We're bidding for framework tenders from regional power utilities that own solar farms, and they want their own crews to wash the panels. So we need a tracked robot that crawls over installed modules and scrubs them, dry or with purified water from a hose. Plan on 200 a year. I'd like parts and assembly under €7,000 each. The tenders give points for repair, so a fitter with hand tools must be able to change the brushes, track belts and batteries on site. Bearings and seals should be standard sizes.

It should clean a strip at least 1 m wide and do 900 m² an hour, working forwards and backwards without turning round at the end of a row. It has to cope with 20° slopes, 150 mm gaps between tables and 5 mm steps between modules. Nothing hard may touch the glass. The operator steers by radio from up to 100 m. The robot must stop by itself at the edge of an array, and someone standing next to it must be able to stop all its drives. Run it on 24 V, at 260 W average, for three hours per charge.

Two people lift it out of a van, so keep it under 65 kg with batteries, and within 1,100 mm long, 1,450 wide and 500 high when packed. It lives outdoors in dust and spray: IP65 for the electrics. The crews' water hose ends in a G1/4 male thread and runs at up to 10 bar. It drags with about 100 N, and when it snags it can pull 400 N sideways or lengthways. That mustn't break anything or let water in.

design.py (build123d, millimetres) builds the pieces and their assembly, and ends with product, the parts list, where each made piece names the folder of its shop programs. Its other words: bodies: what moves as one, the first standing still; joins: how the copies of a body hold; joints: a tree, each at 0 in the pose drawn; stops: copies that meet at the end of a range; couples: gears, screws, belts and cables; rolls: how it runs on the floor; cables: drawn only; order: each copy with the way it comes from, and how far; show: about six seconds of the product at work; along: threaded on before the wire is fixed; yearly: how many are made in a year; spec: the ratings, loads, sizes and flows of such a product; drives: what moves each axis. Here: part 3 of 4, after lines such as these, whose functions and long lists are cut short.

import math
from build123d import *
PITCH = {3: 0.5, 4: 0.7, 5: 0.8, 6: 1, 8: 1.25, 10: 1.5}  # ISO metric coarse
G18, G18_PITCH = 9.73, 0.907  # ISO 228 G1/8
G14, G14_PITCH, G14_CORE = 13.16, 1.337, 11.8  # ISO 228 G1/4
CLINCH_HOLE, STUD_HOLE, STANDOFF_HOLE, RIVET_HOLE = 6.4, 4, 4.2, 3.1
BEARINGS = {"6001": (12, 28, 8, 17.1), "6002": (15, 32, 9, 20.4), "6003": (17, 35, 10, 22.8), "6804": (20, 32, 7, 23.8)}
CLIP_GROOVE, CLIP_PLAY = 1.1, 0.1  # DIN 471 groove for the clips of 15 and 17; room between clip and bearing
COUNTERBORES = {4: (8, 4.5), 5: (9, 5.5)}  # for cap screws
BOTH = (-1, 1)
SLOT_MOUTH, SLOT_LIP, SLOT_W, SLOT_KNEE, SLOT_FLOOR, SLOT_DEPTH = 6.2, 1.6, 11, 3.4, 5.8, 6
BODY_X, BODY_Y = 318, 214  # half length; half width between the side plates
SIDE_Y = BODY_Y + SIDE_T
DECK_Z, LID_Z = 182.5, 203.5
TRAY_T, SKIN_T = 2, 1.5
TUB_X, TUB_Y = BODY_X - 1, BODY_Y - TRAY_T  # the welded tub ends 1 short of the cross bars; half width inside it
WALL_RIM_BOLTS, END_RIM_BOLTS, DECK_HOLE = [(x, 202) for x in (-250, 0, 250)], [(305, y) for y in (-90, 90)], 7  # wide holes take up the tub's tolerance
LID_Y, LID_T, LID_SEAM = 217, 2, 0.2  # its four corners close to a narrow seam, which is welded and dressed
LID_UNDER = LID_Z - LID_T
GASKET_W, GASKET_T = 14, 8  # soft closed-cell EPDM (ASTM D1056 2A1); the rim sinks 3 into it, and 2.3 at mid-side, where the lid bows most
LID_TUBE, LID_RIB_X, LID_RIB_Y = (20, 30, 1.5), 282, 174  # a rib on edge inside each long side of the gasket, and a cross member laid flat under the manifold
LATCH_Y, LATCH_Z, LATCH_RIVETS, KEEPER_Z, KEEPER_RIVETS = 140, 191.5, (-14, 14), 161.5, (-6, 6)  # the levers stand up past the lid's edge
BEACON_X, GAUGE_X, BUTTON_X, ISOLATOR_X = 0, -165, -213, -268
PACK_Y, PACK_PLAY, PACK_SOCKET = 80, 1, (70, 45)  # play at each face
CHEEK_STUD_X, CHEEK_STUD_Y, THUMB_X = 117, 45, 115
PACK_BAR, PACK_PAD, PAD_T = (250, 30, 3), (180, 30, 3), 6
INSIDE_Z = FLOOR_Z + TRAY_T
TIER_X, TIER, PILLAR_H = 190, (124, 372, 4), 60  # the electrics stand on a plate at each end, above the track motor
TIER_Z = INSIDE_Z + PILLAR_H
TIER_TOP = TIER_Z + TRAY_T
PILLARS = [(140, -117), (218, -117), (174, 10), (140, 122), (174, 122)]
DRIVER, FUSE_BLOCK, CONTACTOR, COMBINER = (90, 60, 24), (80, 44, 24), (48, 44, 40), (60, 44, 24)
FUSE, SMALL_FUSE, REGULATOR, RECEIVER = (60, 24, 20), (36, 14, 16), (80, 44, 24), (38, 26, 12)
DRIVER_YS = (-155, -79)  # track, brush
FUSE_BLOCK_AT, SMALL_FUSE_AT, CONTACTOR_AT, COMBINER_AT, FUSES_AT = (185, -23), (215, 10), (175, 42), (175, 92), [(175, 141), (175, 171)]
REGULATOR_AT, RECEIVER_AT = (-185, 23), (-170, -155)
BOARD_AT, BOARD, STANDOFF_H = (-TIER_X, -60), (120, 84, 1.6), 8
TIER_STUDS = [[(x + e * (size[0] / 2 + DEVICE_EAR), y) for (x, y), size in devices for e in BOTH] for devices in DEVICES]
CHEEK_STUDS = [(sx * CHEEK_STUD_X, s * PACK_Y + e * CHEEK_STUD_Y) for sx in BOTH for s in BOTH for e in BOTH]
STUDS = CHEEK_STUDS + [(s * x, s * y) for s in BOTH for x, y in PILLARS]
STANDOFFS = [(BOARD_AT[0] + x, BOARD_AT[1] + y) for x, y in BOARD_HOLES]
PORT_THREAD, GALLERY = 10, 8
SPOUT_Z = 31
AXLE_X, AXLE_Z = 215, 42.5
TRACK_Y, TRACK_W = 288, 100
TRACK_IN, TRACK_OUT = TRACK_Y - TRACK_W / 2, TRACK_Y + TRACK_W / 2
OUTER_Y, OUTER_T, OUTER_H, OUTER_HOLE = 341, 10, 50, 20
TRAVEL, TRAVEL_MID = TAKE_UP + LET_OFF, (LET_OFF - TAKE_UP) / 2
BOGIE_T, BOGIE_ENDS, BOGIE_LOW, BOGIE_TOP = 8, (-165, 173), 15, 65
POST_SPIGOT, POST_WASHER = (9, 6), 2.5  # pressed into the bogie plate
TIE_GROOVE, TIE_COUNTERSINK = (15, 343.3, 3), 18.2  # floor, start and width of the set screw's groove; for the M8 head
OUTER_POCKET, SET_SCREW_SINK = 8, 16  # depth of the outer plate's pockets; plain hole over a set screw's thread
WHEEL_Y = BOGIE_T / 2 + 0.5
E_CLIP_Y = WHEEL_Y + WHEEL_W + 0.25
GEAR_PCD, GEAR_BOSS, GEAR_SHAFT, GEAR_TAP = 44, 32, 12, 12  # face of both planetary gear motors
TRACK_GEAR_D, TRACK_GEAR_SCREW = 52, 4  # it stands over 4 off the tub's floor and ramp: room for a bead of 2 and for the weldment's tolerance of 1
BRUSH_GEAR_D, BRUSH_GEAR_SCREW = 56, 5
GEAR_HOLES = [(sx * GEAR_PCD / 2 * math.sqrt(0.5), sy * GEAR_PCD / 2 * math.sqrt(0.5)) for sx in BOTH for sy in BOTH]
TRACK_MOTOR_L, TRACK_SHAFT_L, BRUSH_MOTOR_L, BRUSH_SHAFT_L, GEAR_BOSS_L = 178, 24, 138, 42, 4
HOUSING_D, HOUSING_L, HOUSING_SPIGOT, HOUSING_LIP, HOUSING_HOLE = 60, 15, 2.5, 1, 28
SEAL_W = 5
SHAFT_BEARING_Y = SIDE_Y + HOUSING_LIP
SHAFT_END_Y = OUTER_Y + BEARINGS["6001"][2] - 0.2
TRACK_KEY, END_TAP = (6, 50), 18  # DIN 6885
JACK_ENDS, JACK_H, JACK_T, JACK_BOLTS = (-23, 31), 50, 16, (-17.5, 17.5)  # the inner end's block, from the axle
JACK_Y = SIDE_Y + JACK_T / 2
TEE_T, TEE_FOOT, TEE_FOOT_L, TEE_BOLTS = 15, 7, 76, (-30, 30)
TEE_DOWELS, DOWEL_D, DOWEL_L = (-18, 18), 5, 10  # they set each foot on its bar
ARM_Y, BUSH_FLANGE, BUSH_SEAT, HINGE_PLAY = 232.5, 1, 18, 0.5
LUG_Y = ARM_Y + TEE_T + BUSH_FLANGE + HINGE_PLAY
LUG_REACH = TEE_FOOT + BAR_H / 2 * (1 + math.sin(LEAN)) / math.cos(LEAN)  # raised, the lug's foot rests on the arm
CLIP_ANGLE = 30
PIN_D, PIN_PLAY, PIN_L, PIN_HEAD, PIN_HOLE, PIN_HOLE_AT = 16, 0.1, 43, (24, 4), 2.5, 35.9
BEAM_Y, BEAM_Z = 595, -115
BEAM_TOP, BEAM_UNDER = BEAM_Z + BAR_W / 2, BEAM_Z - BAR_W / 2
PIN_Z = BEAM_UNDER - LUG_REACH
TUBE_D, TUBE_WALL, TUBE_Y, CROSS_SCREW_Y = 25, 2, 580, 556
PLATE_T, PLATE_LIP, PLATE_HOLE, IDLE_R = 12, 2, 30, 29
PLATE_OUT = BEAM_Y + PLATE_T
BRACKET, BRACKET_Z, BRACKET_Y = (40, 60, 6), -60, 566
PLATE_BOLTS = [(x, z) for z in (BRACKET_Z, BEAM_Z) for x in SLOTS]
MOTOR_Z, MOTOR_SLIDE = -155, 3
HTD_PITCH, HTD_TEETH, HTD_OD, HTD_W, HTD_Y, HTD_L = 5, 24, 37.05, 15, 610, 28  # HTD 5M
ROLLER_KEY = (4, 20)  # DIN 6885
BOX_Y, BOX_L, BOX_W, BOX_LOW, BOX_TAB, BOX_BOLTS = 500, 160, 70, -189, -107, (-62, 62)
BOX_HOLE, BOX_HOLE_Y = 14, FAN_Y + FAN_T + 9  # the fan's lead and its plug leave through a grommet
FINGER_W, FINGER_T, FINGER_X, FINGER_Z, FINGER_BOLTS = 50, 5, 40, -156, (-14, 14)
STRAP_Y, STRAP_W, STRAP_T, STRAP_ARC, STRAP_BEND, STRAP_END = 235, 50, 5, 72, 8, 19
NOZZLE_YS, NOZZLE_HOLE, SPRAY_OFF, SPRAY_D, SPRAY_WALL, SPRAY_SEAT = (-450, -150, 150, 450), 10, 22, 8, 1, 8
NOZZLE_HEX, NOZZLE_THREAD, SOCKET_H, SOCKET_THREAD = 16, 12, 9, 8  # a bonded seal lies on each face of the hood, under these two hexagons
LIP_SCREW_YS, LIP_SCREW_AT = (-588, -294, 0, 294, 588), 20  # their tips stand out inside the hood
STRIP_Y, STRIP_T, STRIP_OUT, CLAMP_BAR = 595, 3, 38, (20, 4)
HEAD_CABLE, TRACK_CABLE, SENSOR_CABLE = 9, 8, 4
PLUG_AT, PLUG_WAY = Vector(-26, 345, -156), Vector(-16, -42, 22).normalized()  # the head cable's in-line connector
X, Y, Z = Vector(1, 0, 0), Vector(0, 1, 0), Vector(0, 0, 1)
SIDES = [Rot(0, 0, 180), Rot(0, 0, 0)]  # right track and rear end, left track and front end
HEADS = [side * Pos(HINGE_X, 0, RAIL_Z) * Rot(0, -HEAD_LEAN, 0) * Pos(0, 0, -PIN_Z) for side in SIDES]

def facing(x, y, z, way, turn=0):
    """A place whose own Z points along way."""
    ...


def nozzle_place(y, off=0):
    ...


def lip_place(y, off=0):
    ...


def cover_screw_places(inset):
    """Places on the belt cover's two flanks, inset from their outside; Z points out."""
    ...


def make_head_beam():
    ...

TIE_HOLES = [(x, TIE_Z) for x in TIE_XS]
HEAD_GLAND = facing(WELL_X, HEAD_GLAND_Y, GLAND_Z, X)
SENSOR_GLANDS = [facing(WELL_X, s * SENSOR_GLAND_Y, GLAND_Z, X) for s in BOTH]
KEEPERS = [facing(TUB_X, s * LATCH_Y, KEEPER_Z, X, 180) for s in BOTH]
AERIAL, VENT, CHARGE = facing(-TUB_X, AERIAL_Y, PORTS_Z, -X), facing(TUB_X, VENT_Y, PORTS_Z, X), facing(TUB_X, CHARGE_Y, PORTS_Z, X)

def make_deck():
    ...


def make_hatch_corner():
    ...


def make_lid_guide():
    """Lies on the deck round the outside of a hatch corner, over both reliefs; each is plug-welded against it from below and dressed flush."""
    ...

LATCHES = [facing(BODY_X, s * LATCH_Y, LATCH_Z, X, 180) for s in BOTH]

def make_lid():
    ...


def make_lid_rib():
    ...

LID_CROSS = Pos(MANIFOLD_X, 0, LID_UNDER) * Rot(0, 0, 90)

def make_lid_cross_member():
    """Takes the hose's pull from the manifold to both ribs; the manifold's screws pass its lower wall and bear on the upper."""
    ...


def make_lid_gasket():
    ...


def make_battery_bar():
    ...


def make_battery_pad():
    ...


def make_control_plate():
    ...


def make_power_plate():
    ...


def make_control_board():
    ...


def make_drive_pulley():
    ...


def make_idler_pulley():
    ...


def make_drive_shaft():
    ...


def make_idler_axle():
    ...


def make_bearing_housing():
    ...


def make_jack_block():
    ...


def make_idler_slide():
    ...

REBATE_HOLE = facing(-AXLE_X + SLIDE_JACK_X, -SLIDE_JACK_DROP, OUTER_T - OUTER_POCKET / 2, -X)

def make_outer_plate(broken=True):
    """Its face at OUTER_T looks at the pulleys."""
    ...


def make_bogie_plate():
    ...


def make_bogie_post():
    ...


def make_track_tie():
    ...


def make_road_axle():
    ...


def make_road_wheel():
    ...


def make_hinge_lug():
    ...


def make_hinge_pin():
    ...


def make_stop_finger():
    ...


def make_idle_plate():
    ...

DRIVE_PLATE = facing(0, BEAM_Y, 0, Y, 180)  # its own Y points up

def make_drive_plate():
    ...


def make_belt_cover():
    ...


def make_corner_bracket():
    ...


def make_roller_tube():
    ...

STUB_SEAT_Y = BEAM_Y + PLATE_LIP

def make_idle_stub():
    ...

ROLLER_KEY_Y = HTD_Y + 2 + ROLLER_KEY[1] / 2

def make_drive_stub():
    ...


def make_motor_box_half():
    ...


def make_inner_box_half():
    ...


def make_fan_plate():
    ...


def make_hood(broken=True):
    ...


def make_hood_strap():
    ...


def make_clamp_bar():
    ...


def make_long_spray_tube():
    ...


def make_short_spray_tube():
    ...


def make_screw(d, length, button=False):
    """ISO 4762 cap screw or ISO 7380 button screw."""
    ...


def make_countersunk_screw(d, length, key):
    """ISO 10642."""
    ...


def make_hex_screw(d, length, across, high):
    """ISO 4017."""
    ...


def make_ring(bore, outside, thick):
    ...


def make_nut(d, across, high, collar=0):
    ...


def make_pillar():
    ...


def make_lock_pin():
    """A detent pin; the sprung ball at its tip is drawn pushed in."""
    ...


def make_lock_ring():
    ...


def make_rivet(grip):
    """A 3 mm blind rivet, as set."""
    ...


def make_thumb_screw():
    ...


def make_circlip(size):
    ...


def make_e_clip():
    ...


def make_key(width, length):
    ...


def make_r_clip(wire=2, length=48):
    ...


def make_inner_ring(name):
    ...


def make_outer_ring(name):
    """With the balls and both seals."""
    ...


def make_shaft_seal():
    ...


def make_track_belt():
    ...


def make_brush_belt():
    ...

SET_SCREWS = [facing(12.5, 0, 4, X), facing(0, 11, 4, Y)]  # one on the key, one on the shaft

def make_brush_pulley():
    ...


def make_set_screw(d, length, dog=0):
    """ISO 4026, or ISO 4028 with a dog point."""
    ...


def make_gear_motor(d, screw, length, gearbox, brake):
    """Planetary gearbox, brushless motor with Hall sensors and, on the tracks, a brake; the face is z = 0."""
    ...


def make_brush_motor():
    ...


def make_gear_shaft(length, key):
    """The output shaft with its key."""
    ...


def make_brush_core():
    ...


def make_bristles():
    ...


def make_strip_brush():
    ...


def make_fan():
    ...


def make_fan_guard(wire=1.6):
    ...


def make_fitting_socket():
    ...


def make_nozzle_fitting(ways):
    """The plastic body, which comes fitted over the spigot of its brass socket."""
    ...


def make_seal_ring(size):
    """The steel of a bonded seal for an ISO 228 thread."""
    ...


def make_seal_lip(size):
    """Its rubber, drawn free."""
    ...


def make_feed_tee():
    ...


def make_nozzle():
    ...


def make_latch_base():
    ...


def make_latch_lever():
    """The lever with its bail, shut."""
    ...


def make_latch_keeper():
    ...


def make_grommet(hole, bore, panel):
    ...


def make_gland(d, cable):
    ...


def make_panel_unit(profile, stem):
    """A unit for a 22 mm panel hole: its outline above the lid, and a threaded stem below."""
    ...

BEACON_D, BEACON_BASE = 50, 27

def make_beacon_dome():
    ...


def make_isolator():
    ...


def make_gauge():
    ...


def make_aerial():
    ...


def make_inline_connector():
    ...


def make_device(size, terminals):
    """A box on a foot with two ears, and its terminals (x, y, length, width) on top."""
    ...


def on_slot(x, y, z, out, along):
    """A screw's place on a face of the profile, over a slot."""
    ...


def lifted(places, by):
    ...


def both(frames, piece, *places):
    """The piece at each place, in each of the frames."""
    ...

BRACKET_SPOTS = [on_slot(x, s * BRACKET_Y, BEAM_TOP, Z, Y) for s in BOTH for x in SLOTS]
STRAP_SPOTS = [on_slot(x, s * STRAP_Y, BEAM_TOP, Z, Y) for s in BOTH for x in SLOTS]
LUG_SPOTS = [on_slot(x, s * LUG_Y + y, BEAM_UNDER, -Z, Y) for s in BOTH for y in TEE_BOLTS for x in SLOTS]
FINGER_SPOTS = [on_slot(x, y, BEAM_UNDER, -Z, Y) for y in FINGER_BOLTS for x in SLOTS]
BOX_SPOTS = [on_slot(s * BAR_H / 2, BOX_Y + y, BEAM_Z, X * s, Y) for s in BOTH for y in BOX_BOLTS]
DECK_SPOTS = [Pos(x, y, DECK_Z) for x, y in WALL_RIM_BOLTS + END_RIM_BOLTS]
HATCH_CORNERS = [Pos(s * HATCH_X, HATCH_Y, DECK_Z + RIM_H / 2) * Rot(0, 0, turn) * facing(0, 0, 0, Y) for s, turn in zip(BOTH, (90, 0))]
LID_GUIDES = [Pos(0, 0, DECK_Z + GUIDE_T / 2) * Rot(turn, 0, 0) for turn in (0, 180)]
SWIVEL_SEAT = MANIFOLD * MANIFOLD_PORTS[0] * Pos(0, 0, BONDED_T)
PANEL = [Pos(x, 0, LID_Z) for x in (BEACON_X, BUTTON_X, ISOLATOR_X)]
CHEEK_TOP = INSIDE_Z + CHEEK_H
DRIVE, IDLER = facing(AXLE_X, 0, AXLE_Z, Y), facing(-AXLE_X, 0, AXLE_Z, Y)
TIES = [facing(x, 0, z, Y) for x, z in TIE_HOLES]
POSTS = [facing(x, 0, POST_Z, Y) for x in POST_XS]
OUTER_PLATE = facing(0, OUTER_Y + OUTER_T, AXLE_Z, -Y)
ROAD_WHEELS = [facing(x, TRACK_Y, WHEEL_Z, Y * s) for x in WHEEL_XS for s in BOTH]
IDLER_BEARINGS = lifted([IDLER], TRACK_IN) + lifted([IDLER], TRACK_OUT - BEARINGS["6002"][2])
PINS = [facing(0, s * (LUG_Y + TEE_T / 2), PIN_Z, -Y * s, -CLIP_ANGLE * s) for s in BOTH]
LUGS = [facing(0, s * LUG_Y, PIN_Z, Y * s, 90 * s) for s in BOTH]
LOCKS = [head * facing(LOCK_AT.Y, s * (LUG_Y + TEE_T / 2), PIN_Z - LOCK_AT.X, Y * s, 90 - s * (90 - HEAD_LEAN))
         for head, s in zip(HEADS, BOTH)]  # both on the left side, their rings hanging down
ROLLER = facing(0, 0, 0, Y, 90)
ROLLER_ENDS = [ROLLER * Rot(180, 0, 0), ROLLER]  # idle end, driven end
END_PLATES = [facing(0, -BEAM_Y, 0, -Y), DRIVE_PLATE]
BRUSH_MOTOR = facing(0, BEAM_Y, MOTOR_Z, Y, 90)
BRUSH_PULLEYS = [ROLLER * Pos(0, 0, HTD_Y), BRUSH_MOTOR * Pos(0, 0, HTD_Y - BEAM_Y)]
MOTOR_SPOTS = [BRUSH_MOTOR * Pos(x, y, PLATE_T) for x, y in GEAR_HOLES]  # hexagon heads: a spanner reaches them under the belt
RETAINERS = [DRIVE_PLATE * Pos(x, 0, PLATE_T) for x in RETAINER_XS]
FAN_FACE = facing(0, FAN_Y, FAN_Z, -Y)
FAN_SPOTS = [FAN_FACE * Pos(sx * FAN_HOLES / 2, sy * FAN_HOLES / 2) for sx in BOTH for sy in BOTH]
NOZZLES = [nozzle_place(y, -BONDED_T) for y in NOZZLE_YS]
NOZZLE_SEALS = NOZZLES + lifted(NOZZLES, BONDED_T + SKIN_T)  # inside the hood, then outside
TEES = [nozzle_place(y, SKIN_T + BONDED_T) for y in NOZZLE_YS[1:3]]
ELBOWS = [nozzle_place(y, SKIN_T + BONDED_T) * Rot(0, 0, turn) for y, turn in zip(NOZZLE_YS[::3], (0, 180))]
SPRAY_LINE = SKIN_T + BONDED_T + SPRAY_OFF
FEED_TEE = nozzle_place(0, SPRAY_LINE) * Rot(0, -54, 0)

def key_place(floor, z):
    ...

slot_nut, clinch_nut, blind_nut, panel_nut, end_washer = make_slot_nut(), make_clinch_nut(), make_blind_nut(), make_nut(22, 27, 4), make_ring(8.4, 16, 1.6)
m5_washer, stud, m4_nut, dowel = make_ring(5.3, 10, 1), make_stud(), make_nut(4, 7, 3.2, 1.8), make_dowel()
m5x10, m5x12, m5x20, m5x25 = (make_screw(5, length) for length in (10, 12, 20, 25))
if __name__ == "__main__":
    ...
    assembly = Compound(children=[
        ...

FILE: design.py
        *both(SIDES, make_battery_bar(), Pos(0, PACK_Y, CHEEK_TOP)),  # Battery bar
        *both(SIDES, make_battery_pad(), Pos(0, PACK_Y, CHEEK_TOP - PAD_T)),  # Battery pad
        *both(SIDES, make_thumb_screw(), *[Pos(s * THUMB_X, PACK_Y, CHEEK_TOP + PACK_BAR[2]) for s in BOTH]),  # Thumb screw
        *both([Pos()], m4_nut, *[Pos(x, y, INSIDE_Z + TRAY_T) for x, y in CHEEK_STUDS]),  # Floor nut
        *both(SIDES, make_pillar(), *[Pos(x, y, INSIDE_Z) for x, y in PILLARS]),  # Pillar
        *both(SIDES, make_screw(4, 8, button=True), *[Pos(x, y, TIER_TOP) for x, y in PILLARS]),  # Pillar screw
        Pos(0, 0, TIER_Z) * make_control_plate(),  # Control plate-1
        Pos(0, 0, TIER_Z) * make_power_plate(),  # Power plate-1
        *both([Pos()], stud, *[Pos(x, y, TIER_Z) for studs in TIER_STUDS for x, y in studs]),  # Plate stud
        *both([Pos()], m4_nut, *[Pos(x, y, TIER_TOP + TRAY_T) for studs in TIER_STUDS for x, y in studs]),  # Plate nut
        *both(SIDES, make_device(DRIVER, [(0, 0, 80, 12)]), *[Pos(TIER_X, y, TIER_TOP) for y in DRIVER_YS]),  # Motor driver
        *both([Pos()], make_device(FUSE, [(-20, 0, 14, 18), (20, 0, 14, 18)]), *[Pos(*at, TIER_TOP) for at in FUSES_AT]),  # Fuse holder
        Pos(*COMBINER_AT, TIER_TOP) * make_device(COMBINER, [(0, -10, 54, 12), (0, 10, 54, 12)]),  # Combiner-1
        Pos(*CONTACTOR_AT, TIER_TOP) * make_device(CONTACTOR, [(-14, -10, 12, 16), (14, -10, 12, 16), (0, 14, 14, 7)]),  # Contactor-1
        Pos(*SMALL_FUSE_AT, TIER_TOP) * make_device(SMALL_FUSE, [(-12, 0, 8, 8), (12, 0, 8, 8)]),  # Control fuse-1
        Pos(*FUSE_BLOCK_AT, TIER_TOP) * make_device(FUSE_BLOCK, [(0, -11, 72, 14), (-12, 11, 48, 12), (28, 11, 14, 12)]),  # Fuse block-1
        Pos(*REGULATOR_AT, TIER_TOP) * make_device(REGULATOR, [(25, 0, 20, 12)]),  # Shunt regulator-1
        Pos(*RECEIVER_AT, TIER_TOP) * make_device(RECEIVER, [(-12, 0, 7, 7), (8, 0, 14, 8)]),  # Receiver-1
        *both([Pos()], make_ring(3, STANDOFF_HOLE, STANDOFF_H), *[Pos(x, y, TIER_Z) for x, y in STANDOFFS]),  # Standoff
        Pos(*BOARD_AT, TIER_Z + STANDOFF_H) * make_control_board(),  # Control board-1
        *both([Pos()], make_screw(3, 6), *[Pos(x, y, TIER_Z + STANDOFF_H + BOARD[2]) for x, y in STANDOFFS]),  # Board screw
        *both(SIDES, make_gland(16, HEAD_CABLE), HEAD_GLAND),  # Head gland
        *both(SIDES, make_nut(16, 22, 5), HEAD_GLAND * Pos(0, 0, -TRAY_T - 5)),  # Head gland nut
        *both(SIDES, make_gland(12, SENSOR_CABLE), *SENSOR_GLANDS),  # Sensor gland
        *both(SIDES, make_nut(12, 17, 5), *lifted(SENSOR_GLANDS, -TRAY_T - 5)),  # Sensor gland nut
        Pos() * make_deck(),  # Deck-1
        *both(SIDES, make_screw(5, 8, button=True), *DECK_SPOTS),  # Deck screw
        *both(SIDES, make_hatch_corner(), *HATCH_CORNERS),  # Hatch corner
        *both(SIDES, make_lid_guide(), *LID_GUIDES),  # Lid guide
        AERIAL * make_aerial(),  # Aerial-1
        AERIAL * Pos(0, 0, -TRAY_T - 2) * make_nut(6.35, 10, 2),  # Aerial nut-1
        *both(SIDES, make_latch_base(), *LATCHES),  # Latch base
        *both(SIDES, make_latch_lever(), *LATCHES),  # Latch lever
        *both(SIDES, make_rivet(1 + LID_T), *[place * Pos(x, 0, 1) for place in LATCHES for x in LATCH_RIVETS]),  # Latch rivet
        Pos() * make_lid(),  # Lid-1
        *both(SIDES, make_lid_rib(), Pos(0, LID_RIB_Y, LID_UNDER)),  # Lid rib
        LID_CROSS * make_lid_cross_member(),  # Lid cross member-1
        Pos(0, 0, LID_UNDER - GASKET_T) * make_lid_gasket(),  # Lid gasket-1
        *both(SIDES, make_latch_keeper(), *KEEPERS),  # Latch keeper
        *both(SIDES, make_rivet(1 + TRAY_T), *[place * Pos(x, 0, 1) for place in KEEPERS for x in KEEPER_RIVETS]),  # Keeper rivet
        PANEL[0] * make_panel_unit([(BEACON_D / 2, 0), (BEACON_D / 2, BEACON_BASE), (0, BEACON_BASE)], 16),  # Beacon base-1
        PANEL[0] * Pos(0, 0, BEACON_BASE) * make_beacon_dome(),  # Beacon dome-1
        PANEL[1] * make_panel_unit([(12.5, 0), (12.5, 1), (11.5, 2), (9, 2), (9, 1), (8, 1), (8, 2), (0, 2)], 34),  # Stop button-1
        PANEL[2] * make_isolator(),  # Isolator-1
        *both([Pos()], panel_nut, *lifted(PANEL, -LID_T - 4)),  # Panel nut
        Pos(GAUGE_X, 0, LID_Z) * make_gauge(),  # Battery gauge-1

        *both(SIDES, make_gear_motor(TRACK_GEAR_D, TRACK_GEAR_SCREW, TRACK_MOTOR_L, 62, 36), DRIVE * Pos(0, 0, TUB_Y)),  # Track motor
        *both(SIDES, make_gear_shaft(TRACK_SHAFT_L, 16), DRIVE * Pos(0, 0, TUB_Y)),  # Track motor shaft
        *both(SIDES, make_bearing_housing(), DRIVE * Pos(0, 0, SIDE_Y)),  # Bearing housing
        *both(SIDES, make_screw(TRACK_GEAR_SCREW, 25), *[DRIVE * Pos(x, y, SIDE_Y + HOUSING_L - COUNTERBORES[TRACK_GEAR_SCREW][1]) for x, y in GEAR_HOLES]),  # Housing screw
        *both(SIDES, make_outer_ring("6804"), DRIVE * Pos(0, 0, SHAFT_BEARING_Y)),  # Shaft bearing outer
        *both(SIDES, make_inner_ring("6804"), DRIVE * Pos(0, 0, SHAFT_BEARING_Y)),  # Shaft bearing inner
        *both(SIDES, make_shaft_seal(), DRIVE * Pos(0, 0, SIDE_Y + HOUSING_L - SEAL_W)),  # Shaft seal
        *both(SIDES, make_drive_shaft(), DRIVE),  # Drive shaft
        *both(SIDES, make_circlip(20), DRIVE * Pos(0, 0, TRACK_OUT)),  # Shaft circlip
        *both(SIDES, make_key(*TRACK_KEY), DRIVE * key_place(6.5, TRACK_Y)),  # Track key
        *both(SIDES, make_drive_pulley(), DRIVE * Pos(0, 0, TRACK_IN)),  # Drive pulley
        *both(SIDES, make_idler_axle(), IDLER),  # Idler axle
        *both(SIDES, make_idler_pulley(), IDLER * Pos(0, 0, TRACK_IN)),  # Idler pulley
        *both(SIDES, make_outer_ring("6002"), *IDLER_BEARINGS),  # Idler bearing outer
        *both(SIDES, make_inner_ring("6002"), *IDLER_BEARINGS),  # Idler bearing inner
        *both(SIDES, make_circlip(15), IDLER * Pos(0, 0, TRACK_OUT + CLIP_PLAY)),  # Idler circlip
        *both(SIDES, make_jack_block(), IDLER * Pos(0, 0, SIDE_Y)),  # Jack block
        *both(SIDES, make_screw(5, 16), *[IDLER * Pos(TRAVEL_MID, z, SIDE_Y + JACK_T - COUNTERBORES[5][1]) for z in JACK_BOLTS]),  # Jack block screw
        *both(SIDES, make_screw(6, 45), facing(-AXLE_X + JACK_ENDS[0], JACK_Y, AXLE_Z, -X)),  # Jack screw

        *both(SIDES, make_idler_slide(), facing(-AXLE_X, OUTER_Y + OUTER_POCKET, AXLE_Z, -Y)),  # Idler slide
        *both(SIDES, make_screw(4, 25), OUTER_PLATE * REBATE_HOLE),  # Slide screw
        *both(SIDES, make_track_tie(), *TIES),  # Track tie
        *both(SIDES, make_countersunk_screw(8, 20, 5), *[facing(x, BODY_Y + TIE_COUNTERSINK / 2 - 1.12 * 8, z, -Y) for x, z in TIE_HOLES]),  # Tie screw
        *both(SIDES, make_set_screw(4, 10, dog=2), *[Pos(x, OUTER_Y + OUTER_POCKET / 2, z + TIE_GROOVE[0] / 2 + 10) for x, z in TIE_HOLES]),  # Tie set screw
        *both(SIDES, make_bogie_post(), *lifted(POSTS, SIDE_Y)),  # Bogie post
        *both(SIDES, make_bogie_plate(), facing(0, TRACK_Y + BOGIE_T / 2, 0, -Y)),  # Bogie plate
        *both(SIDES, make_ring(6.5, 13.5, POST_WASHER), *lifted(POSTS, TRACK_Y + BOGIE_T / 2)),  # Bogie washer
        *both(SIDES, make_screw(6, 80), *lifted(POSTS, TRACK_Y + BOGIE_T / 2 + POST_WASHER)),  # Bogie screw
        *both(SIDES, make_road_axle(), *ROAD_WHEELS[1::2]),  # Road axle
        *both(SIDES, make_road_wheel(), *lifted(ROAD_WHEELS, WHEEL_Y)),  # Road wheel
        *both(SIDES, make_e_clip(), *lifted(ROAD_WHEELS, E_CLIP_Y + 0.1)),  # Wheel clip
        *both(SIDES, make_track_belt(), facing(0, TRACK_Y, AXLE_Z, -Y)),  # Track belt
        *both(SIDES, make_outer_plate(), OUTER_PLATE),  # Outer plate
        *both(SIDES, make_outer_ring("6001"), DRIVE * Pos(0, 0, OUTER_Y)),  # End bearing outer
        *both(SIDES, make_inner_ring("6001"), DRIVE * Pos(0, 0, OUTER_Y)),  # End bearing inner
        *both(SIDES, end_washer, DRIVE * Pos(0, 0, SHAFT_END_Y + 0.2)),  # Shaft washer
        *both(SIDES, make_screw(8, 16), DRIVE * Pos(0, 0, SHAFT_END_Y + 1.8)),  # Shaft screw
        *both(SIDES, end_washer, IDLER * Pos(0, 0, OUTER_Y + OUTER_T)),  # Axle washer
        *both(SIDES, make_screw(8, 20), IDLER * Pos(0, 0, OUTER_Y + OUTER_T + 1.6)),  # Axle screw

        *both(HEADS, make_head_beam(), facing(0, 0, BEAM_Z, Y, 90)),  # Head beam
        *both(HEADS, slot_nut, *lifted(BRACKET_SPOTS + STRAP_SPOTS + LUG_SPOTS + FINGER_SPOTS + BOX_SPOTS, -SLOT_LIP)),  # Beam nut
        *both(HEADS, make_hinge_lug(), *LUGS),  # Hinge lug
        *both(HEADS, dowel, *[lug * facing(TEE_FOOT - LUG_REACH, 0, z, -X) for lug in LUGS for z in TEE_DOWELS]),  # Lug dowel
        *both(HEADS, make_screw(5, 12, button=True), *lifted(LUG_SPOTS, TEE_FOOT)),  # Lug screw
        *both(HEADS, make_hinge_pin(), *PINS),  # Hinge pin
        *both(HEADS, make_ring(17, 30, 3), *lifted(PINS, 2 * TEE_T + BUSH_FLANGE + HINGE_PLAY)),  # Pin washer
        *both(HEADS, make_r_clip(), *[facing(0, s * (LUG_Y + TEE_T / 2 - PIN_HOLE_AT), PIN_Z, Y, CLIP_ANGLE) for s in BOTH]),  # Pin clip
        *both(LOCKS, make_lock_pin()),  # Lock pin
        *both(LOCKS, make_lock_ring()),  # Lock ring
        *both(HEADS, make_stop_finger()),  # Stop finger
        *both(HEADS, m5x10, *lifted(FINGER_SPOTS, FINGER_T)),  # Finger screw
        *both(HEADS, make_corner_bracket(), *[on_slot(0, s * BEAM_Y, BEAM_TOP, -X * s, -Y * s) for s in BOTH]),  # Corner bracket
        *both(HEADS, m5_washer, *lifted(BRACKET_SPOTS, BRACKET[2])),  # Bracket washer
        *both(HEADS, m5x12, *lifted(BRACKET_SPOTS, BRACKET[2] + 1)),  # Bracket screw
        *both(HEADS, make_idle_plate(), END_PLATES[0]),  # Idle plate
        *both(HEADS, make_drive_plate(), END_PLATES[1]),  # Drive plate
        *both(HEADS, m5x20, *[plate * Pos(x, z, PLATE_T) for plate in END_PLATES for x, z in PLATE_BOLTS]),  # Plate screw
        *both(HEADS, make_outer_ring("6003"), *lifted(ROLLER_ENDS, STUB_SEAT_Y)),  # Roller bearing outer
        *both(HEADS, make_inner_ring("6003"), *lifted(ROLLER_ENDS, STUB_SEAT_Y)),  # Roller bearing inner
        *both(HEADS, make_ring(3.2, 9, 0.8), *RETAINERS),  # Retainer washer
        *both(HEADS, make_screw(3, 8, button=True), *lifted(RETAINERS, 0.8)),  # Retainer screw
        *both(HEADS, make_roller_tube(), ROLLER),  # Roller tube
        *both(HEADS, make_brush_core(), ROLLER),  # Brush core
        *both(HEADS, make_bristles(), ROLLER),  # Brush bristles
        *both(HEADS, make_idle_stub(), ROLLER_ENDS[0]),  # Idle stub
        *both(HEADS, make_drive_stub(), ROLLER_ENDS[1]),  # Drive stub
        *both(HEADS, m5x20, *[ROLLER * facing(TUBE_D / 2, 0, s * CROSS_SCREW_Y, X) for s in BOTH]),  # Cross screw
        *both(HEADS, make_ring(6.4, 18, 1.6), ROLLER_ENDS[0] * Pos(0, 0, PLATE_OUT)),  # Stub washer
        *both(HEADS, make_screw(6, 12, button=True), ROLLER_ENDS[0] * Pos(0, 0, PLATE_OUT + 1.6)),  # Stub screw
        *both(HEADS, make_circlip(17), ROLLER * Pos(0, 0, PLATE_OUT + CLIP_PLAY)),  # Stub circlip
        *both(HEADS, make_key(*ROLLER_KEY), ROLLER * key_place(3.5, ROLLER_KEY_Y)),  # Roller key
        *both(HEADS, make_brush_motor(), BRUSH_MOTOR),  # Brush motor
        *both(HEADS, make_gear_shaft(BRUSH_SHAFT_L, 24), BRUSH_MOTOR),  # Brush motor shaft
        *both(HEADS, m5_washer, *MOTOR_SPOTS),  # Motor washer
        *both(HEADS, make_hex_screw(5, 20, 8, 3.5), *lifted(MOTOR_SPOTS, 1)),  # Motor screw
        *both(HEADS, make_brush_pulley(), *BRUSH_PULLEYS),  # Brush pulley
        *both(HEADS, make_set_screw(5, 5), *[pulley * place for pulley in BRUSH_PULLEYS for place in SET_SCREWS]),  # Set screw
        *both(HEADS, make_brush_belt(), facing(0, HTD_Y + 18, MOTOR_Z / 2, Y, 90)),  # Brush belt
        *both(HEADS, make_belt_cover(), DRIVE_PLATE),  # Belt cover
        *both(HEADS, make_screw(3, 8, button=True), *cover_screw_places(0)),  # Cover screw
        *both(HEADS, make_motor_box_half(), Pos(0, BOX_Y, 0)),  # Motor box half
        *both(HEADS, make_inner_box_half(), Pos(0, BOX_Y, 0)),  # Inner box half
        *both(HEADS, make_fan_plate(), FAN_FACE),  # Fan plate
        *both(HEADS, make_fan(), FAN_FACE * Rot(180, 0, 0)),  # Fan
        *both(HEADS, make_fan_guard(), FAN_FACE * Pos(0, 0, SKIN_T)),  # Fan guard
        *both(HEADS, make_screw(5, 14, button=True), *lifted(FAN_SPOTS, SKIN_T + 1.6)),  # Fan screw
        *both(HEADS, make_screw(5, 6, button=True), *lifted(BOX_SPOTS, SKIN_T)),  # Box screw
        *both(HEADS, make_grommet(BOX_HOLE, HEAD_CABLE + 1, SKIN_T), facing(0, BOX_HOLE_Y, BOX_LOW, -Z)),  # Box grommet
        *both(HEADS, make_inline_connector(), Location(Plane(PLUG_AT, z_dir=PLUG_WAY))),  # Head connector
        *both(HEADS, make_hood()),  # Hood
        *both(HEADS, make_hood_strap(), *[Pos(0, s * STRAP_Y, 0) for s in BOTH]),  # Hood strap
        *both(HEADS, m5x10, *lifted(STRAP_SPOTS, STRAP_T)),  # Strap screw
        *both(HEADS, make_strip_brush(), lip_place(0)),  # Strip brush
        *both(HEADS, make_clamp_bar(), lip_place(0, -STRIP_T)),  # Clamp bar
        *both(HEADS, make_screw(4, 20, button=True), *[lip_place(y, SKIN_T) for y in LIP_SCREW_YS]),  # Lip screw
        *both(HEADS, make_nozzle(), *NOZZLES),  # Nozzle
        *both(HEADS, make_seal_ring(G18), *NOZZLE_SEALS),  # Nozzle seal ring
        *both(HEADS, make_seal_lip(G18), *NOZZLE_SEALS),  # Nozzle seal lip
        *both(HEADS, make_nozzle_fitting(BOTH), *TEES),  # Nozzle tee
        *both(HEADS, make_fitting_socket(), *TEES),  # Tee socket
        *both(HEADS, make_nozzle_fitting([1]), *ELBOWS),  # Nozzle elbow
        *both(HEADS, make_fitting_socket(), *ELBOWS),  # Elbow socket
        *both(HEADS, make_feed_tee(), FEED_TEE),  # Feed tee
        *both(HEADS, make_short_spray_tube(), *[nozzle_place(s * NOZZLE_YS[2] / 2, SPRAY_LINE) * Rot(90, 0, 0) for s in BOTH]),  # Short spray tube
        *both(HEADS, make_long_spray_tube(), *[nozzle_place(s * sum(NOZZLE_YS[2:]) / 2, SPRAY_LINE) * Rot(90, 0, 0) for s in BOTH]),  # Long spray tube
    ])


# ---------------------------------------------------------------- the product
ALU, SHEET, PROFILE, STAINLESS = "aluminium 6061-T6", "aluminium 5052-H32", "aluminium 6063-T6", "stainless steel 303"
BLACK, BLACK_PAINT, GREY_PAINT, YELLOW = "#1e1e20 anodised", "#1b1b1d paint", "#a9a9b2 paint", "#ffcc12 plastic"
MADE = {
    "Floor tray": (SHEET, BLACK_PAINT), "Tray wall": (SHEET, BLACK_PAINT), "Side plate": (ALU, BLACK), "Side rail": (PROFILE, BLACK), "Cross bar": (PROFILE, BLACK),
    "Deck": (SHEET, GREY_PAINT), "Hatch corner": (SHEET, GREY_PAINT), "Lid": (SHEET, GREY_PAINT), "Lid gasket": ("foam", "black rubber"),
    "Lid guide": (SHEET, GREY_PAINT), "Lid rib": (PROFILE, "aluminium"), "Lid cross member": (PROFILE, "aluminium"),
    "Battery cheek": (SHEET, "aluminium"), "Battery bar": (SHEET, "aluminium"), "Battery pad": ("foam", "black rubber"),
    "Control plate": (SHEET, "aluminium"), "Power plate": (SHEET, "aluminium"), "Control board": ("FR4", "green plastic"),
    "Water manifold": (ALU, "aluminium"),
    "Hinge arm": (ALU, BLACK), "Hinge lug": (ALU, BLACK), "Hinge pin": (STAINLESS, "stainless steel"),
    "Nose plate": (ALU, BLACK), "Stop block": (PROFILE, BLACK), "Stop bar": (ALU, BLACK), "Stop finger": ("mild steel S235", BLACK_PAINT),
    "Bearing housing": (ALU, "aluminium"), "Drive shaft": (STAINLESS, "stainless steel"), "Idler axle": (STAINLESS, "stainless steel"),
    "Drive pulley": (PROFILE, "aluminium"), "Idler pulley": (PROFILE, "aluminium"), "Jack block": (ALU, BLACK), "Idler slide": (ALU, BLACK),
    "Outer plate": (ALU, BLACK), "Bogie plate": (ALU, BLACK), "Bogie post": (ALU, BLACK), "Track tie": (ALU, BLACK),
    "Road axle": (STAINLESS, "stainless steel"), "Road wheel": ("acetal (POM)", "white plastic"),
    "Head beam": (PROFILE, BLACK), "Corner bracket": (PROFILE, BLACK), "Idle plate": (ALU, BLACK), "Drive plate": (ALU, BLACK),
    "Roller tube": (ALU, "aluminium"), "Idle stub": (STAINLESS, "stainless steel"), "Drive stub": (STAINLESS, "stainless steel"),
    "Belt cover": ("ASA", "#232325 plastic"), "Motor box half": (SHEET, BLACK_PAINT), "Inner box half": (SHEET, BLACK_PAINT), "Fan plate": (SHEET, BLACK_PAINT),
    "Hood": (SHEET, GREY_PAINT), "Hood strap": (SHEET, GREY_PAINT), "Clamp bar": (ALU, "aluminium"),
    "Short spray tube": ("PA6", "black plastic"), "Long spray tube": ("PA6", "black plastic"),
}
STANDARD = {  # all in stainless A2
    "ISO4762 M3x6": ["Board screw"], "ISO4762 M5x6": ["Drain screw"], "ISO4762 M5x10": ["Handle screw", "Finger screw", "Strap screw"],
    "ISO4762 M5x12": ["Tray screw", "Bracket screw", "Arm screw", "Manifold screw"], "ISO4762 M5x16": ["Jack block screw"],
    "ISO4762 M5x20": ["Plate screw"], "ISO4017 M5x20": ["Motor screw"], "ISO4762 M5x25": ["Cross bar screw", "Nose screw"],
    "ISO4762 M5x35": ["Rail screw"], "ISO4762 M6x20": ["Stop screw"], "ISO4017 M6x40": ["Depth screw"], "ISO4762 M4x25": ["Slide screw", "Housing screw"],
    "ISO4762 M6x80": ["Bogie screw"], "ISO4762 M8x20": ["Axle screw"], "ISO10642 M8x20": ["Tie screw"],
    "ISO7380 M3x8": ["Cover screw", "Retainer screw"], "ISO7380 M4x8": ["Pillar screw"], "ISO7380 M4x20": ["Lip screw"], "ISO7380 M5x6": ["Box screw"],
    "ISO7380 M5x8": ["Deck screw"], "ISO7380 M5x12": ["Lug screw"], "ISO7380 M5x20": ["Sensor screw"], "ISO4026 M5x5": ["Set screw"],
    "ISO7089 M5": ["Bracket washer", "Motor washer"], "ISO7089 M6": ["Stop washer"], "ISO7089 M8": ["Shaft washer", "Axle washer"], "ISO7089 M16": ["Pin washer"],
    "ISO10511 M4": ["Floor nut", "Plate nut"], "ISO4032 M6": ["Depth nut"], "DIN6799 9": ["Wheel clip"], "ISO2338 5x10": ["Arm dowel", "Lug dowel"],
    "CLINCH M5": ["Drain nut", "Cheek nut"], "STUD M4x12": ["Floor stud", "Plate stud"], "STANDOFF M3x8": ["Standoff"],
}


def thread(male, d, pitch, z0, z1, x=0, y=0):
    return {"male": male, "d": d, "pitch": pitch, "from": [x, y, z0], "to": [x, y, z1]}


def unit(name, material, finish, grams, *threads, **more):
    return {"bought": name, "material": material, "finish": finish, "grams": grams, **({"threads": list(threads)} if threads else {}), **more}


def sealed_bearing(piece, size, outer_grams, inner_grams):
    """Both rings of a bearing with a contact seal on each side, greased for life."""
    bore, outside, wide, _ = BEARINGS[size]
    name = f"ball bearing {size}-2RS, {bore} x {outside} x {wide}, stainless"
    return {f"{piece} {ring}": unit(name, "stainless steel 440C", "stainless steel", grams) for ring, grams in (("outer", outer_grams), ("inner", inner_grams))}


TRACK_MOTOR = "brushless planetary gear motor 52 mm, 24 V 60 W, 40:1, 78 rpm, 6 N m, Hall encoder, power-off brake"
BRUSH_DRIVE = "brushless planetary gear motor 56 mm, 24 V 150 W, 12:1, 250 rpm, 4.8 N m, Hall encoder, IP65, terminal box with lead and M8 socket"
BRUSH = "roller brush 146 x 1100, nylon filament 0.25 tufted in a PVC core, bore 25"
SWIVEL, LATCH, BEACON = "hose swivel G1/4, 90 degrees, stainless, 40 bar", "short toggle latch 48 x 20 with catch plate, 2.5 wire bail, stainless, 500 N", "dome beacon 50 mm, LED red and green, 24 V 1 W, IP65"
BRANCH_TEE, ELBOW = "push-in branch tee, 8 mm tube, female G1/8, 16 bar", "push-in elbow, 8 mm tube, female G1/8, 16 bar"
G18_SEAL, G14_SEAL = "bonded seal G 1/8, 10.37 x 15.88 x 2.03, nitrile, stainless, 400 bar", "bonded seal G 1/4, 13.74 x 20.57 x 2.03, nitrile, stainless, 400 bar"
SS, BLACK_PLASTIC = "stainless steel 304", "black plastic"
PATCH = "stainless A2, with locking patch DIN 267-28"  # on shafts that turn both ways, and on screws that aren't tightened hard
GEAR_THREADS = {d: [thread(False, d, PITCH[d], 0, -GEAR_TAP, x, y) for x, y in GEAR_HOLES] for d in (TRACK_GEAR_SCREW, BRUSH_GEAR_SCREW)}
SLOT_NUT = unit("T-slot nut for profile 20, slot 6, M5, with sprung ball, stainless", SS, "stainless steel", 2.5, thread(False, 5, 0.8, 1.3, -3.1))
BLIND_NUT = unit("blind self-clinching nut M5, closed end, stainless", SS, "stainless steel", 2, thread(False, 5, 0.8, -0.9, 8))
RIVET = unit("sealed blind rivet 3 x 6, dome, aluminium, grip 1.5 to 3.5", "aluminium AlMg3.5", "aluminium", 0.3, set=True)
M12_NUT = unit("gland locknut M12 x 1.5, nylon", "PA6", BLACK_PLASTIC, 1, thread(False, 12, 1.5, 0, 5))
LOCK = "detent pin 6 x 32 with ring, stainless, 17 kN double shear"
UNITS = {
    "Rail nut": SLOT_NUT, "Cross bar nut": SLOT_NUT, "Beam nut": SLOT_NUT, "Tray nut": BLIND_NUT, "Deck nut": BLIND_NUT,
    **sealed_bearing("Shaft bearing", "6804", 11, 7), **sealed_bearing("End bearing", "6001", 15, 7),
    **sealed_bearing("Idler bearing", "6002", 20, 10), **sealed_bearing("Roller bearing", "6003", 25, 14),
    "Jack screw": unit(f"socket cap screw M6 x 45, fully threaded, {PATCH}", SS, "stainless steel", 12, thread(True, 6, PITCH[6], 0, -45)),
    "Tie set screw": unit(f"set screw ISO4028 M4 x 10, dog point, {PATCH}", SS, "stainless steel", 0.7, thread(True, 4, PITCH[4], 0, -8)),
    "Shaft screw": unit(f"socket cap screw M8 x 16, {PATCH}", SS, "stainless steel", 12, thread(True, 8, PITCH[8], 0, -16)),
    "Cross screw": unit(f"socket cap screw M5 x 20, {PATCH}", SS, "stainless steel", 4.5, thread(True, 5, PITCH[5], 0, -20)),
    "Stub screw": unit(f"button head socket screw M6 x 12, {PATCH}", SS, "stainless steel", 4, thread(True, 6, PITCH[6], 0, -12)),
    "Rail washer": unit("thick washer DIN 7349 M5, 15 x 2, stainless", SS, "stainless steel", 2.4),
    "Stub washer": unit("large washer ISO7093 M6, 18 x 1.6, stainless", SS, "stainless steel", 2.8),
    "Retainer washer": unit("large washer ISO7093 M3, 9 x 0.8, stainless", SS, "stainless steel", 0.35),
    "Bogie washer": unit("wedge-lock washer pair DIN 25201 M6, 13.5 x 2.5, zinc flake", "steel", "zinc steel", 2),
    "Pillar": unit("hexagon standoff M4 x 60, female both ends, 7 across flats, brass", "brass", "nickel", 19,
                   thread(False, 4, PITCH[4], 0, 12), thread(False, 4, PITCH[4], PILLAR_H, PILLAR_H - 12)),
    "Lock pin": unit(LOCK, SS, "stainless steel", 11), "Lock ring": unit(LOCK, SS, "stainless steel", 1),
    "Shaft circlip": unit("shaft circlip DIN 471 20 x 1.2, stainless", "stainless spring steel 301", "stainless steel", 1.3, flexible=True),
    "Stub circlip": unit("shaft circlip DIN 471 17 x 1, stainless", "stainless spring steel 301", "stainless steel", 0.8, flexible=True),
    "Idler circlip": unit("shaft circlip DIN 471 15 x 1, stainless", "stainless spring steel 301", "stainless steel", 0.7, flexible=True),
    "Track key": unit("parallel key DIN6885 A 6 x 6 x 50, stainless", SS, "stainless steel", 14),
    "Roller key": unit("parallel key DIN6885 A 4 x 4 x 20, stainless", SS, "stainless steel", 2.4),
    "Pin clip": unit("R-clip 2 mm, for 16 mm pin, stainless A2", "stainless spring steel 301", "stainless steel", 2.8, flexible=True),
    "Thumb screw": unit("knurled thumb screw M5 x 10, with collar, stainless", SS, "stainless steel", 16, thread(True, 5, 0.8, 0, -10)),
    "Hinge bush": unit("flanged plain bush 16 x 18 x 12, flange 24, plastic", "acetal (POM)", "dark grey plastic", 1.2),
    "Shaft seal": unit("rotary shaft seal 24 x 32 x 5, type A, nbr", "rubber NBR", "black rubber", 3),
    "Drain seal": unit("bonded seal M5, 5.7 x 10 x 1, stainless with nbr lip", SS, "stainless steel", 0.3),
    "Vent": unit("screw-in membrane vent M12 x 1.5 with O-ring, IP68", "PA6", BLACK_PLASTIC, 3, thread(True, 12, 1.5, 0, -8)), "Vent nut": M12_NUT,
    "Box grommet": unit("rubber grommet for a 14 mm hole, 14 x 10, 1.5 mm panel", "rubber EPDM", "black rubber", 0.6, flexible=True),
    "Grommet": unit("rubber grommet for a 10 mm hole, 10 x 5, 6 mm panel", "rubber EPDM", "black rubber", 0.7, flexible=True),
    "Bar cap": unit("end cap for profile 20 x 40", "PA6", BLACK_PLASTIC, 2.5),
    "Handle": unit("bridge handle 162, glass-filled nylon, 1000 N", "PA6-GF30", BLACK_PLASTIC, 75),
    "Latch base": unit(LATCH, SS, "stainless steel", 8), "Latch lever": unit(LATCH, SS, "stainless steel", 10),
    "Latch keeper": unit(LATCH, SS, "stainless steel", 3),
    "Latch rivet": RIVET, "Keeper rivet": RIVET,
    "Track motor": unit(TRACK_MOTOR, "steel", "dark grey paint", 1900, *GEAR_THREADS[TRACK_GEAR_SCREW]), "Track motor shaft": unit(TRACK_MOTOR, "steel C45", "steel", 40),
    "Brush motor": unit(BRUSH_DRIVE, "steel", "black paint", 1500, *GEAR_THREADS[BRUSH_GEAR_SCREW]), "Brush motor shaft": unit(BRUSH_DRIVE, "steel C45", "steel", 57),
    "Track belt": unit("timing belt T10, 100 wide, endless, 1100 long, 110 teeth, steel cords, guide rib, rough-top rubber cover", "rubber", "#202022 rubber", 850, flexible=True),
    "Brush belt": unit("timing belt round-tooth 5 mm, 15 wide, endless, 430 long, 86 teeth", "rubber", "black rubber", 22, flexible=True),
    "Brush pulley": unit("timing pulley HTD 5M, 24 teeth, 15 mm belt, bore 12, keyway", ALU, "aluminium", 59,
                         {"male": False, "d": 5, "pitch": 0.8, "from": [7.5, 0, 4], "to": [13.5, 0, 4]}, {"male": False, "d": 5, "pitch": 0.8, "from": [0, 6, 4], "to": [0, 13.5, 4]}),
    "Brush core": unit(BRUSH, "PVC", "grey plastic", 750), "Brush bristles": unit(BRUSH, "nylon bristle", YELLOW, 650),
    "Strip brush": unit("strip brush 1190 long, trim 40, soft nylon filament 0.15 on a flat back", "nylon bristle", YELLOW, 120),
    "Fan": unit("axial fan 60 x 60 x 25, 24 V 2 W, IP55, 38 m3/h, lead with keyed M8 plug", "PBT-GF30", BLACK_PLASTIC, 60),
    "Fan screw": unit("self-tapping screw 5 x 14, button head, for plastics, stainless", SS, "stainless steel", 2.5, thread(True, 5, -1.6, 0, -14)),
    "Fan guard": unit("wire fan guard 60, stainless", SS, "stainless steel", 10),
    "Nozzle": unit("flat fan nozzle G1/8, long thread, 140 degrees, 1.2 mm, tip turns to aim", "brass C360", "nickel", 15, thread(True, G18, G18_PITCH, 0, NOZZLE_THREAD)),  # 57 over the glass it wets 310
    "Nozzle seal ring": unit(G18_SEAL, SS, "stainless steel", 1.2), "Nozzle seal lip": unit(G18_SEAL, "rubber NBR", "black rubber", 0.1),
    "Swivel seal ring": unit(G14_SEAL, SS, "stainless steel", 2), "Swivel seal lip": unit(G14_SEAL, "rubber NBR", "black rubber", 0.15),
    "Nozzle tee": unit(BRANCH_TEE, "PBT-GF30", BLACK_PLASTIC, 11), "Tee socket": unit(BRANCH_TEE, "brass C360", "nickel", 11, thread(False, G18, G18_PITCH, 0, SOCKET_THREAD)),
    "Nozzle elbow": unit(ELBOW, "PBT-GF30", BLACK_PLASTIC, 7), "Elbow socket": unit(ELBOW, "brass C360", "nickel", 11, thread(False, G18, G18_PITCH, 0, SOCKET_THREAD)),
    "Feed tee": unit("push-in union tee, 8 mm tube, 16 bar", "PBT-GF30", BLACK_PLASTIC, 14),
    "Hose fitting": unit("push-in fitting G1/4 with captive O-ring, 8 mm tube, straight, 16 bar", "brass", "nickel", 22, thread(True, G14, G14_PITCH, 0, -7)),
    "Swivel stem": unit(SWIVEL, SS, "stainless steel", 55, thread(True, G14, G14_PITCH, 0, -PORT_THREAD)),
    "Swivel head": unit(SWIVEL, SS, "stainless steel", 220, {"male": False, "d": G14, "pitch": G14_PITCH, "from": [42, 0, SPOUT_Z], "to": [42 - PORT_THREAD, 0, SPOUT_Z]}),
    "Battery": unit("LiFePO4 battery pack 25.6 V 20 Ah, 30 A, with protection board, thermistor and sunk handle", "ABS", "#2a4f9e plastic", 5000),
    "Motor driver": unit("brushless motor driver 24 V 15 A, Hall inputs, current limit", ALU, "dark grey paint", 160),
    "Contactor": unit("DC contactor 60 A, coil 24 V 2 W", "PBT-GF30", BLACK_PLASTIC, 170),
    "Fuse holder": unit("fuse holder with MIDI fuse 30 A 32 V", "PBT-GF30", BLACK_PLASTIC, 45),
    "Control fuse": unit("fuse holder with mini blade fuse 2 A 32 V", "PBT-GF30", BLACK_PLASTIC, 12),
    "Fuse block": unit("blade fuse block 100 A, 4 ways with negative bus, fuses 10, 10, 20 and 20 A 32 V", "PBT-GF30", BLACK_PLASTIC, 110),
    "Combiner": unit("ideal-diode battery combiner 24 V, 2 x 40 A, with diode-split charge input 10 A", ALU, "dark grey paint", 90),
    "Shunt regulator": unit("shunt regulator for motor drivers, 30 V, 50 W resistor built in", ALU, "dark grey paint", 120),
    "Charge socket": unit("keyed panel socket M16, 2 poles, 10 A, with sealing cap, IP67", "PA6", BLACK_PLASTIC, 16, thread(True, 16, 1, 0, -12)),
    "Charge socket nut": unit("panel nut M16 x 1", "brass", "nickel", 3, thread(False, 16, 1, 0, 3)),
    "Receiver": unit("radio receiver 2.4 GHz, 5 V 0.2 W, serial output with fail-safe", "ABS", BLACK_PLASTIC, 15),
    "Aerial": unit("stub aerial 2.4 GHz on an SMA bulkhead", "TPE", BLACK_PLASTIC, 9, thread(True, 6.35, 0.706, 0, -11)),
    "Aerial nut": unit("SMA panel nut 1/4-36", "brass", "brass", 1, thread(False, 6.35, 0.706, 0, 2)),
    "Edge sensor": unit("ultrasonic distance sensor 5 V 0.1 W, 30 to 500 mm, IP67", "ABS", BLACK_PLASTIC, 25),
    "Beacon base": unit(BEACON, "PC", BLACK_PLASTIC, 45, thread(True, 22, 1, 0, -16)), "Beacon dome": unit(BEACON, "PC", "#f0eff2 plastic", 15),
    "Stop button": unit("latching push button 22 mm, stainless, 24 V 3 A, IP67", SS, "stainless steel", 28, thread(True, 22, 1, 0, -16)),
    "Isolator": unit("rotary battery isolator switch 22 mm, 48 V 60 A, IP66", "PA6-GF30", BLACK_PLASTIC, 70, thread(True, 22, 1, 0, -16)),
    "Panel nut": unit("panel nut M22 x 1", "brass", "nickel", 7, thread(False, 22, 1, 0, 4)),
    "Battery gauge": unit("snap-in LCD battery gauge 24 V 0.1 W, IP65", "PC", BLACK_PLASTIC, 22),
    "Head gland": unit("cable gland M16 x 1.5, for 4.5 to 10 mm, nylon, IP68", "PA6", BLACK_PLASTIC, 7, thread(True, 16, 1.5, 0, -8)),
    "Head gland nut": unit("gland locknut M16 x 1.5, nylon", "PA6", BLACK_PLASTIC, 1.5, thread(False, 16, 1.5, 0, 5)),
    "Sensor gland": unit("cable gland M12 x 1.5, nylon, IP68", "PA6", BLACK_PLASTIC, 4, thread(True, 12, 1.5, 0, -8)),
    "Sensor gland nut": M12_NUT,
    "Head connector": unit("keyed in-line cable connector, 3 + 7 poles, 20 A, for 7 to 10 mm, IP68", "PA6", BLACK_PLASTIC, 35),
}

PER_SIDE = {  # copies in one track, end or head, where there are several
    "Tray nut": 11, "Tray screw": 7, "Deck nut": 5, "Deck screw": 5, "Grommet": 2, "Rail nut": 4, "Rail washer": 4, "Rail screw": 4, "Handle screw": 4,
    "Cross bar nut": 16, "Cross bar screw": 4, "Bar cap": 2, "Hinge arm": 2, "Hinge bush": 2, "Arm screw": 8, "Edge sensor": 2, "Sensor screw": 4,
    "Nose screw": 4, "Stop washer": 2, "Stop screw": 2, "Battery cheek": 2, "Cheek nut": 2, "Thumb screw": 2, "Motor driver": 2, "Sensor gland": 2, "Sensor gland nut": 2,
    "Latch base": 2, "Latch lever": 2, "Latch rivet": 4, "Latch keeper": 2, "Keeper rivet": 4, "Housing screw": 4, "Pillar": 5, "Pillar screw": 5,
    "Idler bearing outer": 2, "Idler bearing inner": 2, "Jack block screw": 2, "Bogie post": 6, "Bogie screw": 6, "Road axle": 4, "Road wheel": 8, "Wheel clip": 8,
    "Beam nut": 24, "Hinge lug": 2, "Lug screw": 8, "Hinge pin": 2, "Pin washer": 2, "Pin clip": 2, "Finger screw": 4, "Corner bracket": 2, "Bracket screw": 4,
    "Plate screw": 8, "Roller bearing outer": 2, "Roller bearing inner": 2, "Cross screw": 2, "Motor screw": 4, "Brush pulley": 2, "Set screw": 4,
    "Cover screw": 4, "Fan screw": 4, "Box screw": 4, "Hood strap": 2, "Strap screw": 4, "Lip screw": 5, "Nozzle": 4,
    "Track tie": 2, "Tie screw": 2, "Tie set screw": 2, "Bogie washer": 6, "Arm dowel": 4, "Lug dowel": 4, "Retainer washer": 2, "Retainer screw": 2,
    "Bracket washer": 4, "Motor washer": 4, "Nozzle tee": 2, "Nozzle elbow": 2, "Short spray tube": 2, "Long spray tube": 2,
    "Tee socket": 2, "Elbow socket": 2, "Nozzle seal ring": 8, "Nozzle seal lip": 8,
}
TRACK_NAMES, END_NAMES = ("right", "left"), ("rear", "front")
BOX_HALVES, NOZZLE_SEAL = ("Inner box half", "Motor box half"), ("Nozzle seal ring", "Nozzle seal lip")
NOZZLE_TEE, NOZZLE_ELBOW = ("Nozzle tee", "Tee socket"), ("Nozzle elbow", "Elbow socket")


def of(k, *names):
    """The copies of these pieces on side or end k."""
    return [f"{name}-{k * PER_SIDE.get(name, 1) + n + 1}" for name in names for n in range(PER_SIDE.get(name, 1))]


def one(k, name, n=0):
    return of(k, name)[n]


def series(name, count):
    return [f"{name}-{n + 1}" for n in range(count)]


def spot(place, *at):
    return [round(v, 3) for v in (place * Pos(*at)).position]


def way(place, along):
    return [round(v, 5) for v in (place * Pos(along)).position - place.position]


def hinge(name, on, moves, at, axis=(0, 1, 0), **more):
    return {"name": name, "type": "hinge", "on": on, "moves": moves, "at": at, "axis": list(axis), **more}


# Idlers (19 of travel), brush motors (3) and stop blocks (5) are set in slots and screwed tight, and four latches hold the lid: all stand fixed
bodies = {"frame": ["Floor tray-1"], "swivel": ["Swivel head-1"]}
joints = [hinge("hose swivel", "frame", "swivel", spot(SWIVEL_SEAT, 0, 0, SPOUT_Z), Z)]
couples, stops, drives = [], [], []
PLATE_STUDS = [series("Plate stud", sum(map(len, TIER_STUDS)))[part] for part in (slice(len(TIER_STUDS[0])), slice(len(TIER_STUDS[0]), None))]
WALL_NUTS = [of(k, "Tray nut") + of(k, "Deck nut")[:len(WALL_RIM_BOLTS)] for k in (0, 1)]
END_NUTS = [copy for k in (0, 1) for copy in of(k, "Deck nut")[len(WALL_RIM_BOLTS):]]
CLINCHED = {
    "Floor tray-1": [*series("Floor stud", len(STUDS)), *END_NUTS, "Drain nut-1"], "Tray wall-1": WALL_NUTS[0], "Tray wall-2": WALL_NUTS[1],
    "Control plate-1": PLATE_STUDS[0] + series("Standoff", len(STANDOFFS)), "Power plate-1": PLATE_STUDS[1],
}
joins = [
    *[[copy, sheet, "press"] for sheet, copies in CLINCHED.items() for copy in copies],  # self-clinching
    *[[wall, "Floor tray-1", "weld"] for wall in series("Tray wall", 2)],  # TIG from outside, unbroken, its root 2 at most inside; the tub is leak-tested before it is coated
    *[[copy, "Deck-1", "weld"] for copy in series("Hatch corner", 4)],  # TIG along the foot and both ends, dressed level with the rim
    *[[copy, "Deck-1", "weld"] for copy in series("Lid guide", 4)],  # TIG across both ends, and plug welds in the reliefs; the latched body is leak-tested through the vent's hole
    *[[rib, "Lid cross member-1", "weld"] for rib in series("Lid rib", 2)],  # TIG down both sides
    *[[copy, "Lid-1", "glue"] for copy in (*series("Lid rib", 2), "Lid cross member-1")],  # structural epoxy on masked faces, pressed on a flat table: no weld warps or marks the lid
    # Polyurethane sealant beds the deck on the tub's flat rim; it also goes under the track motors, bearing housings and manifold, and round their screws
    *[["Deck-1", sheet, "glue"] for sheet in ("Floor tray-1", *series("Tray wall", 2))],
    ["Lid gasket-1", "Lid-1", "glue"], ["Battery gauge-1", "Lid-1", "snap"],
    *[[pack, "Floor tray-1", "rests"] for pack in series("Battery", 2)],  # each stands in its cradle, under the squeezed pad of its bar
]
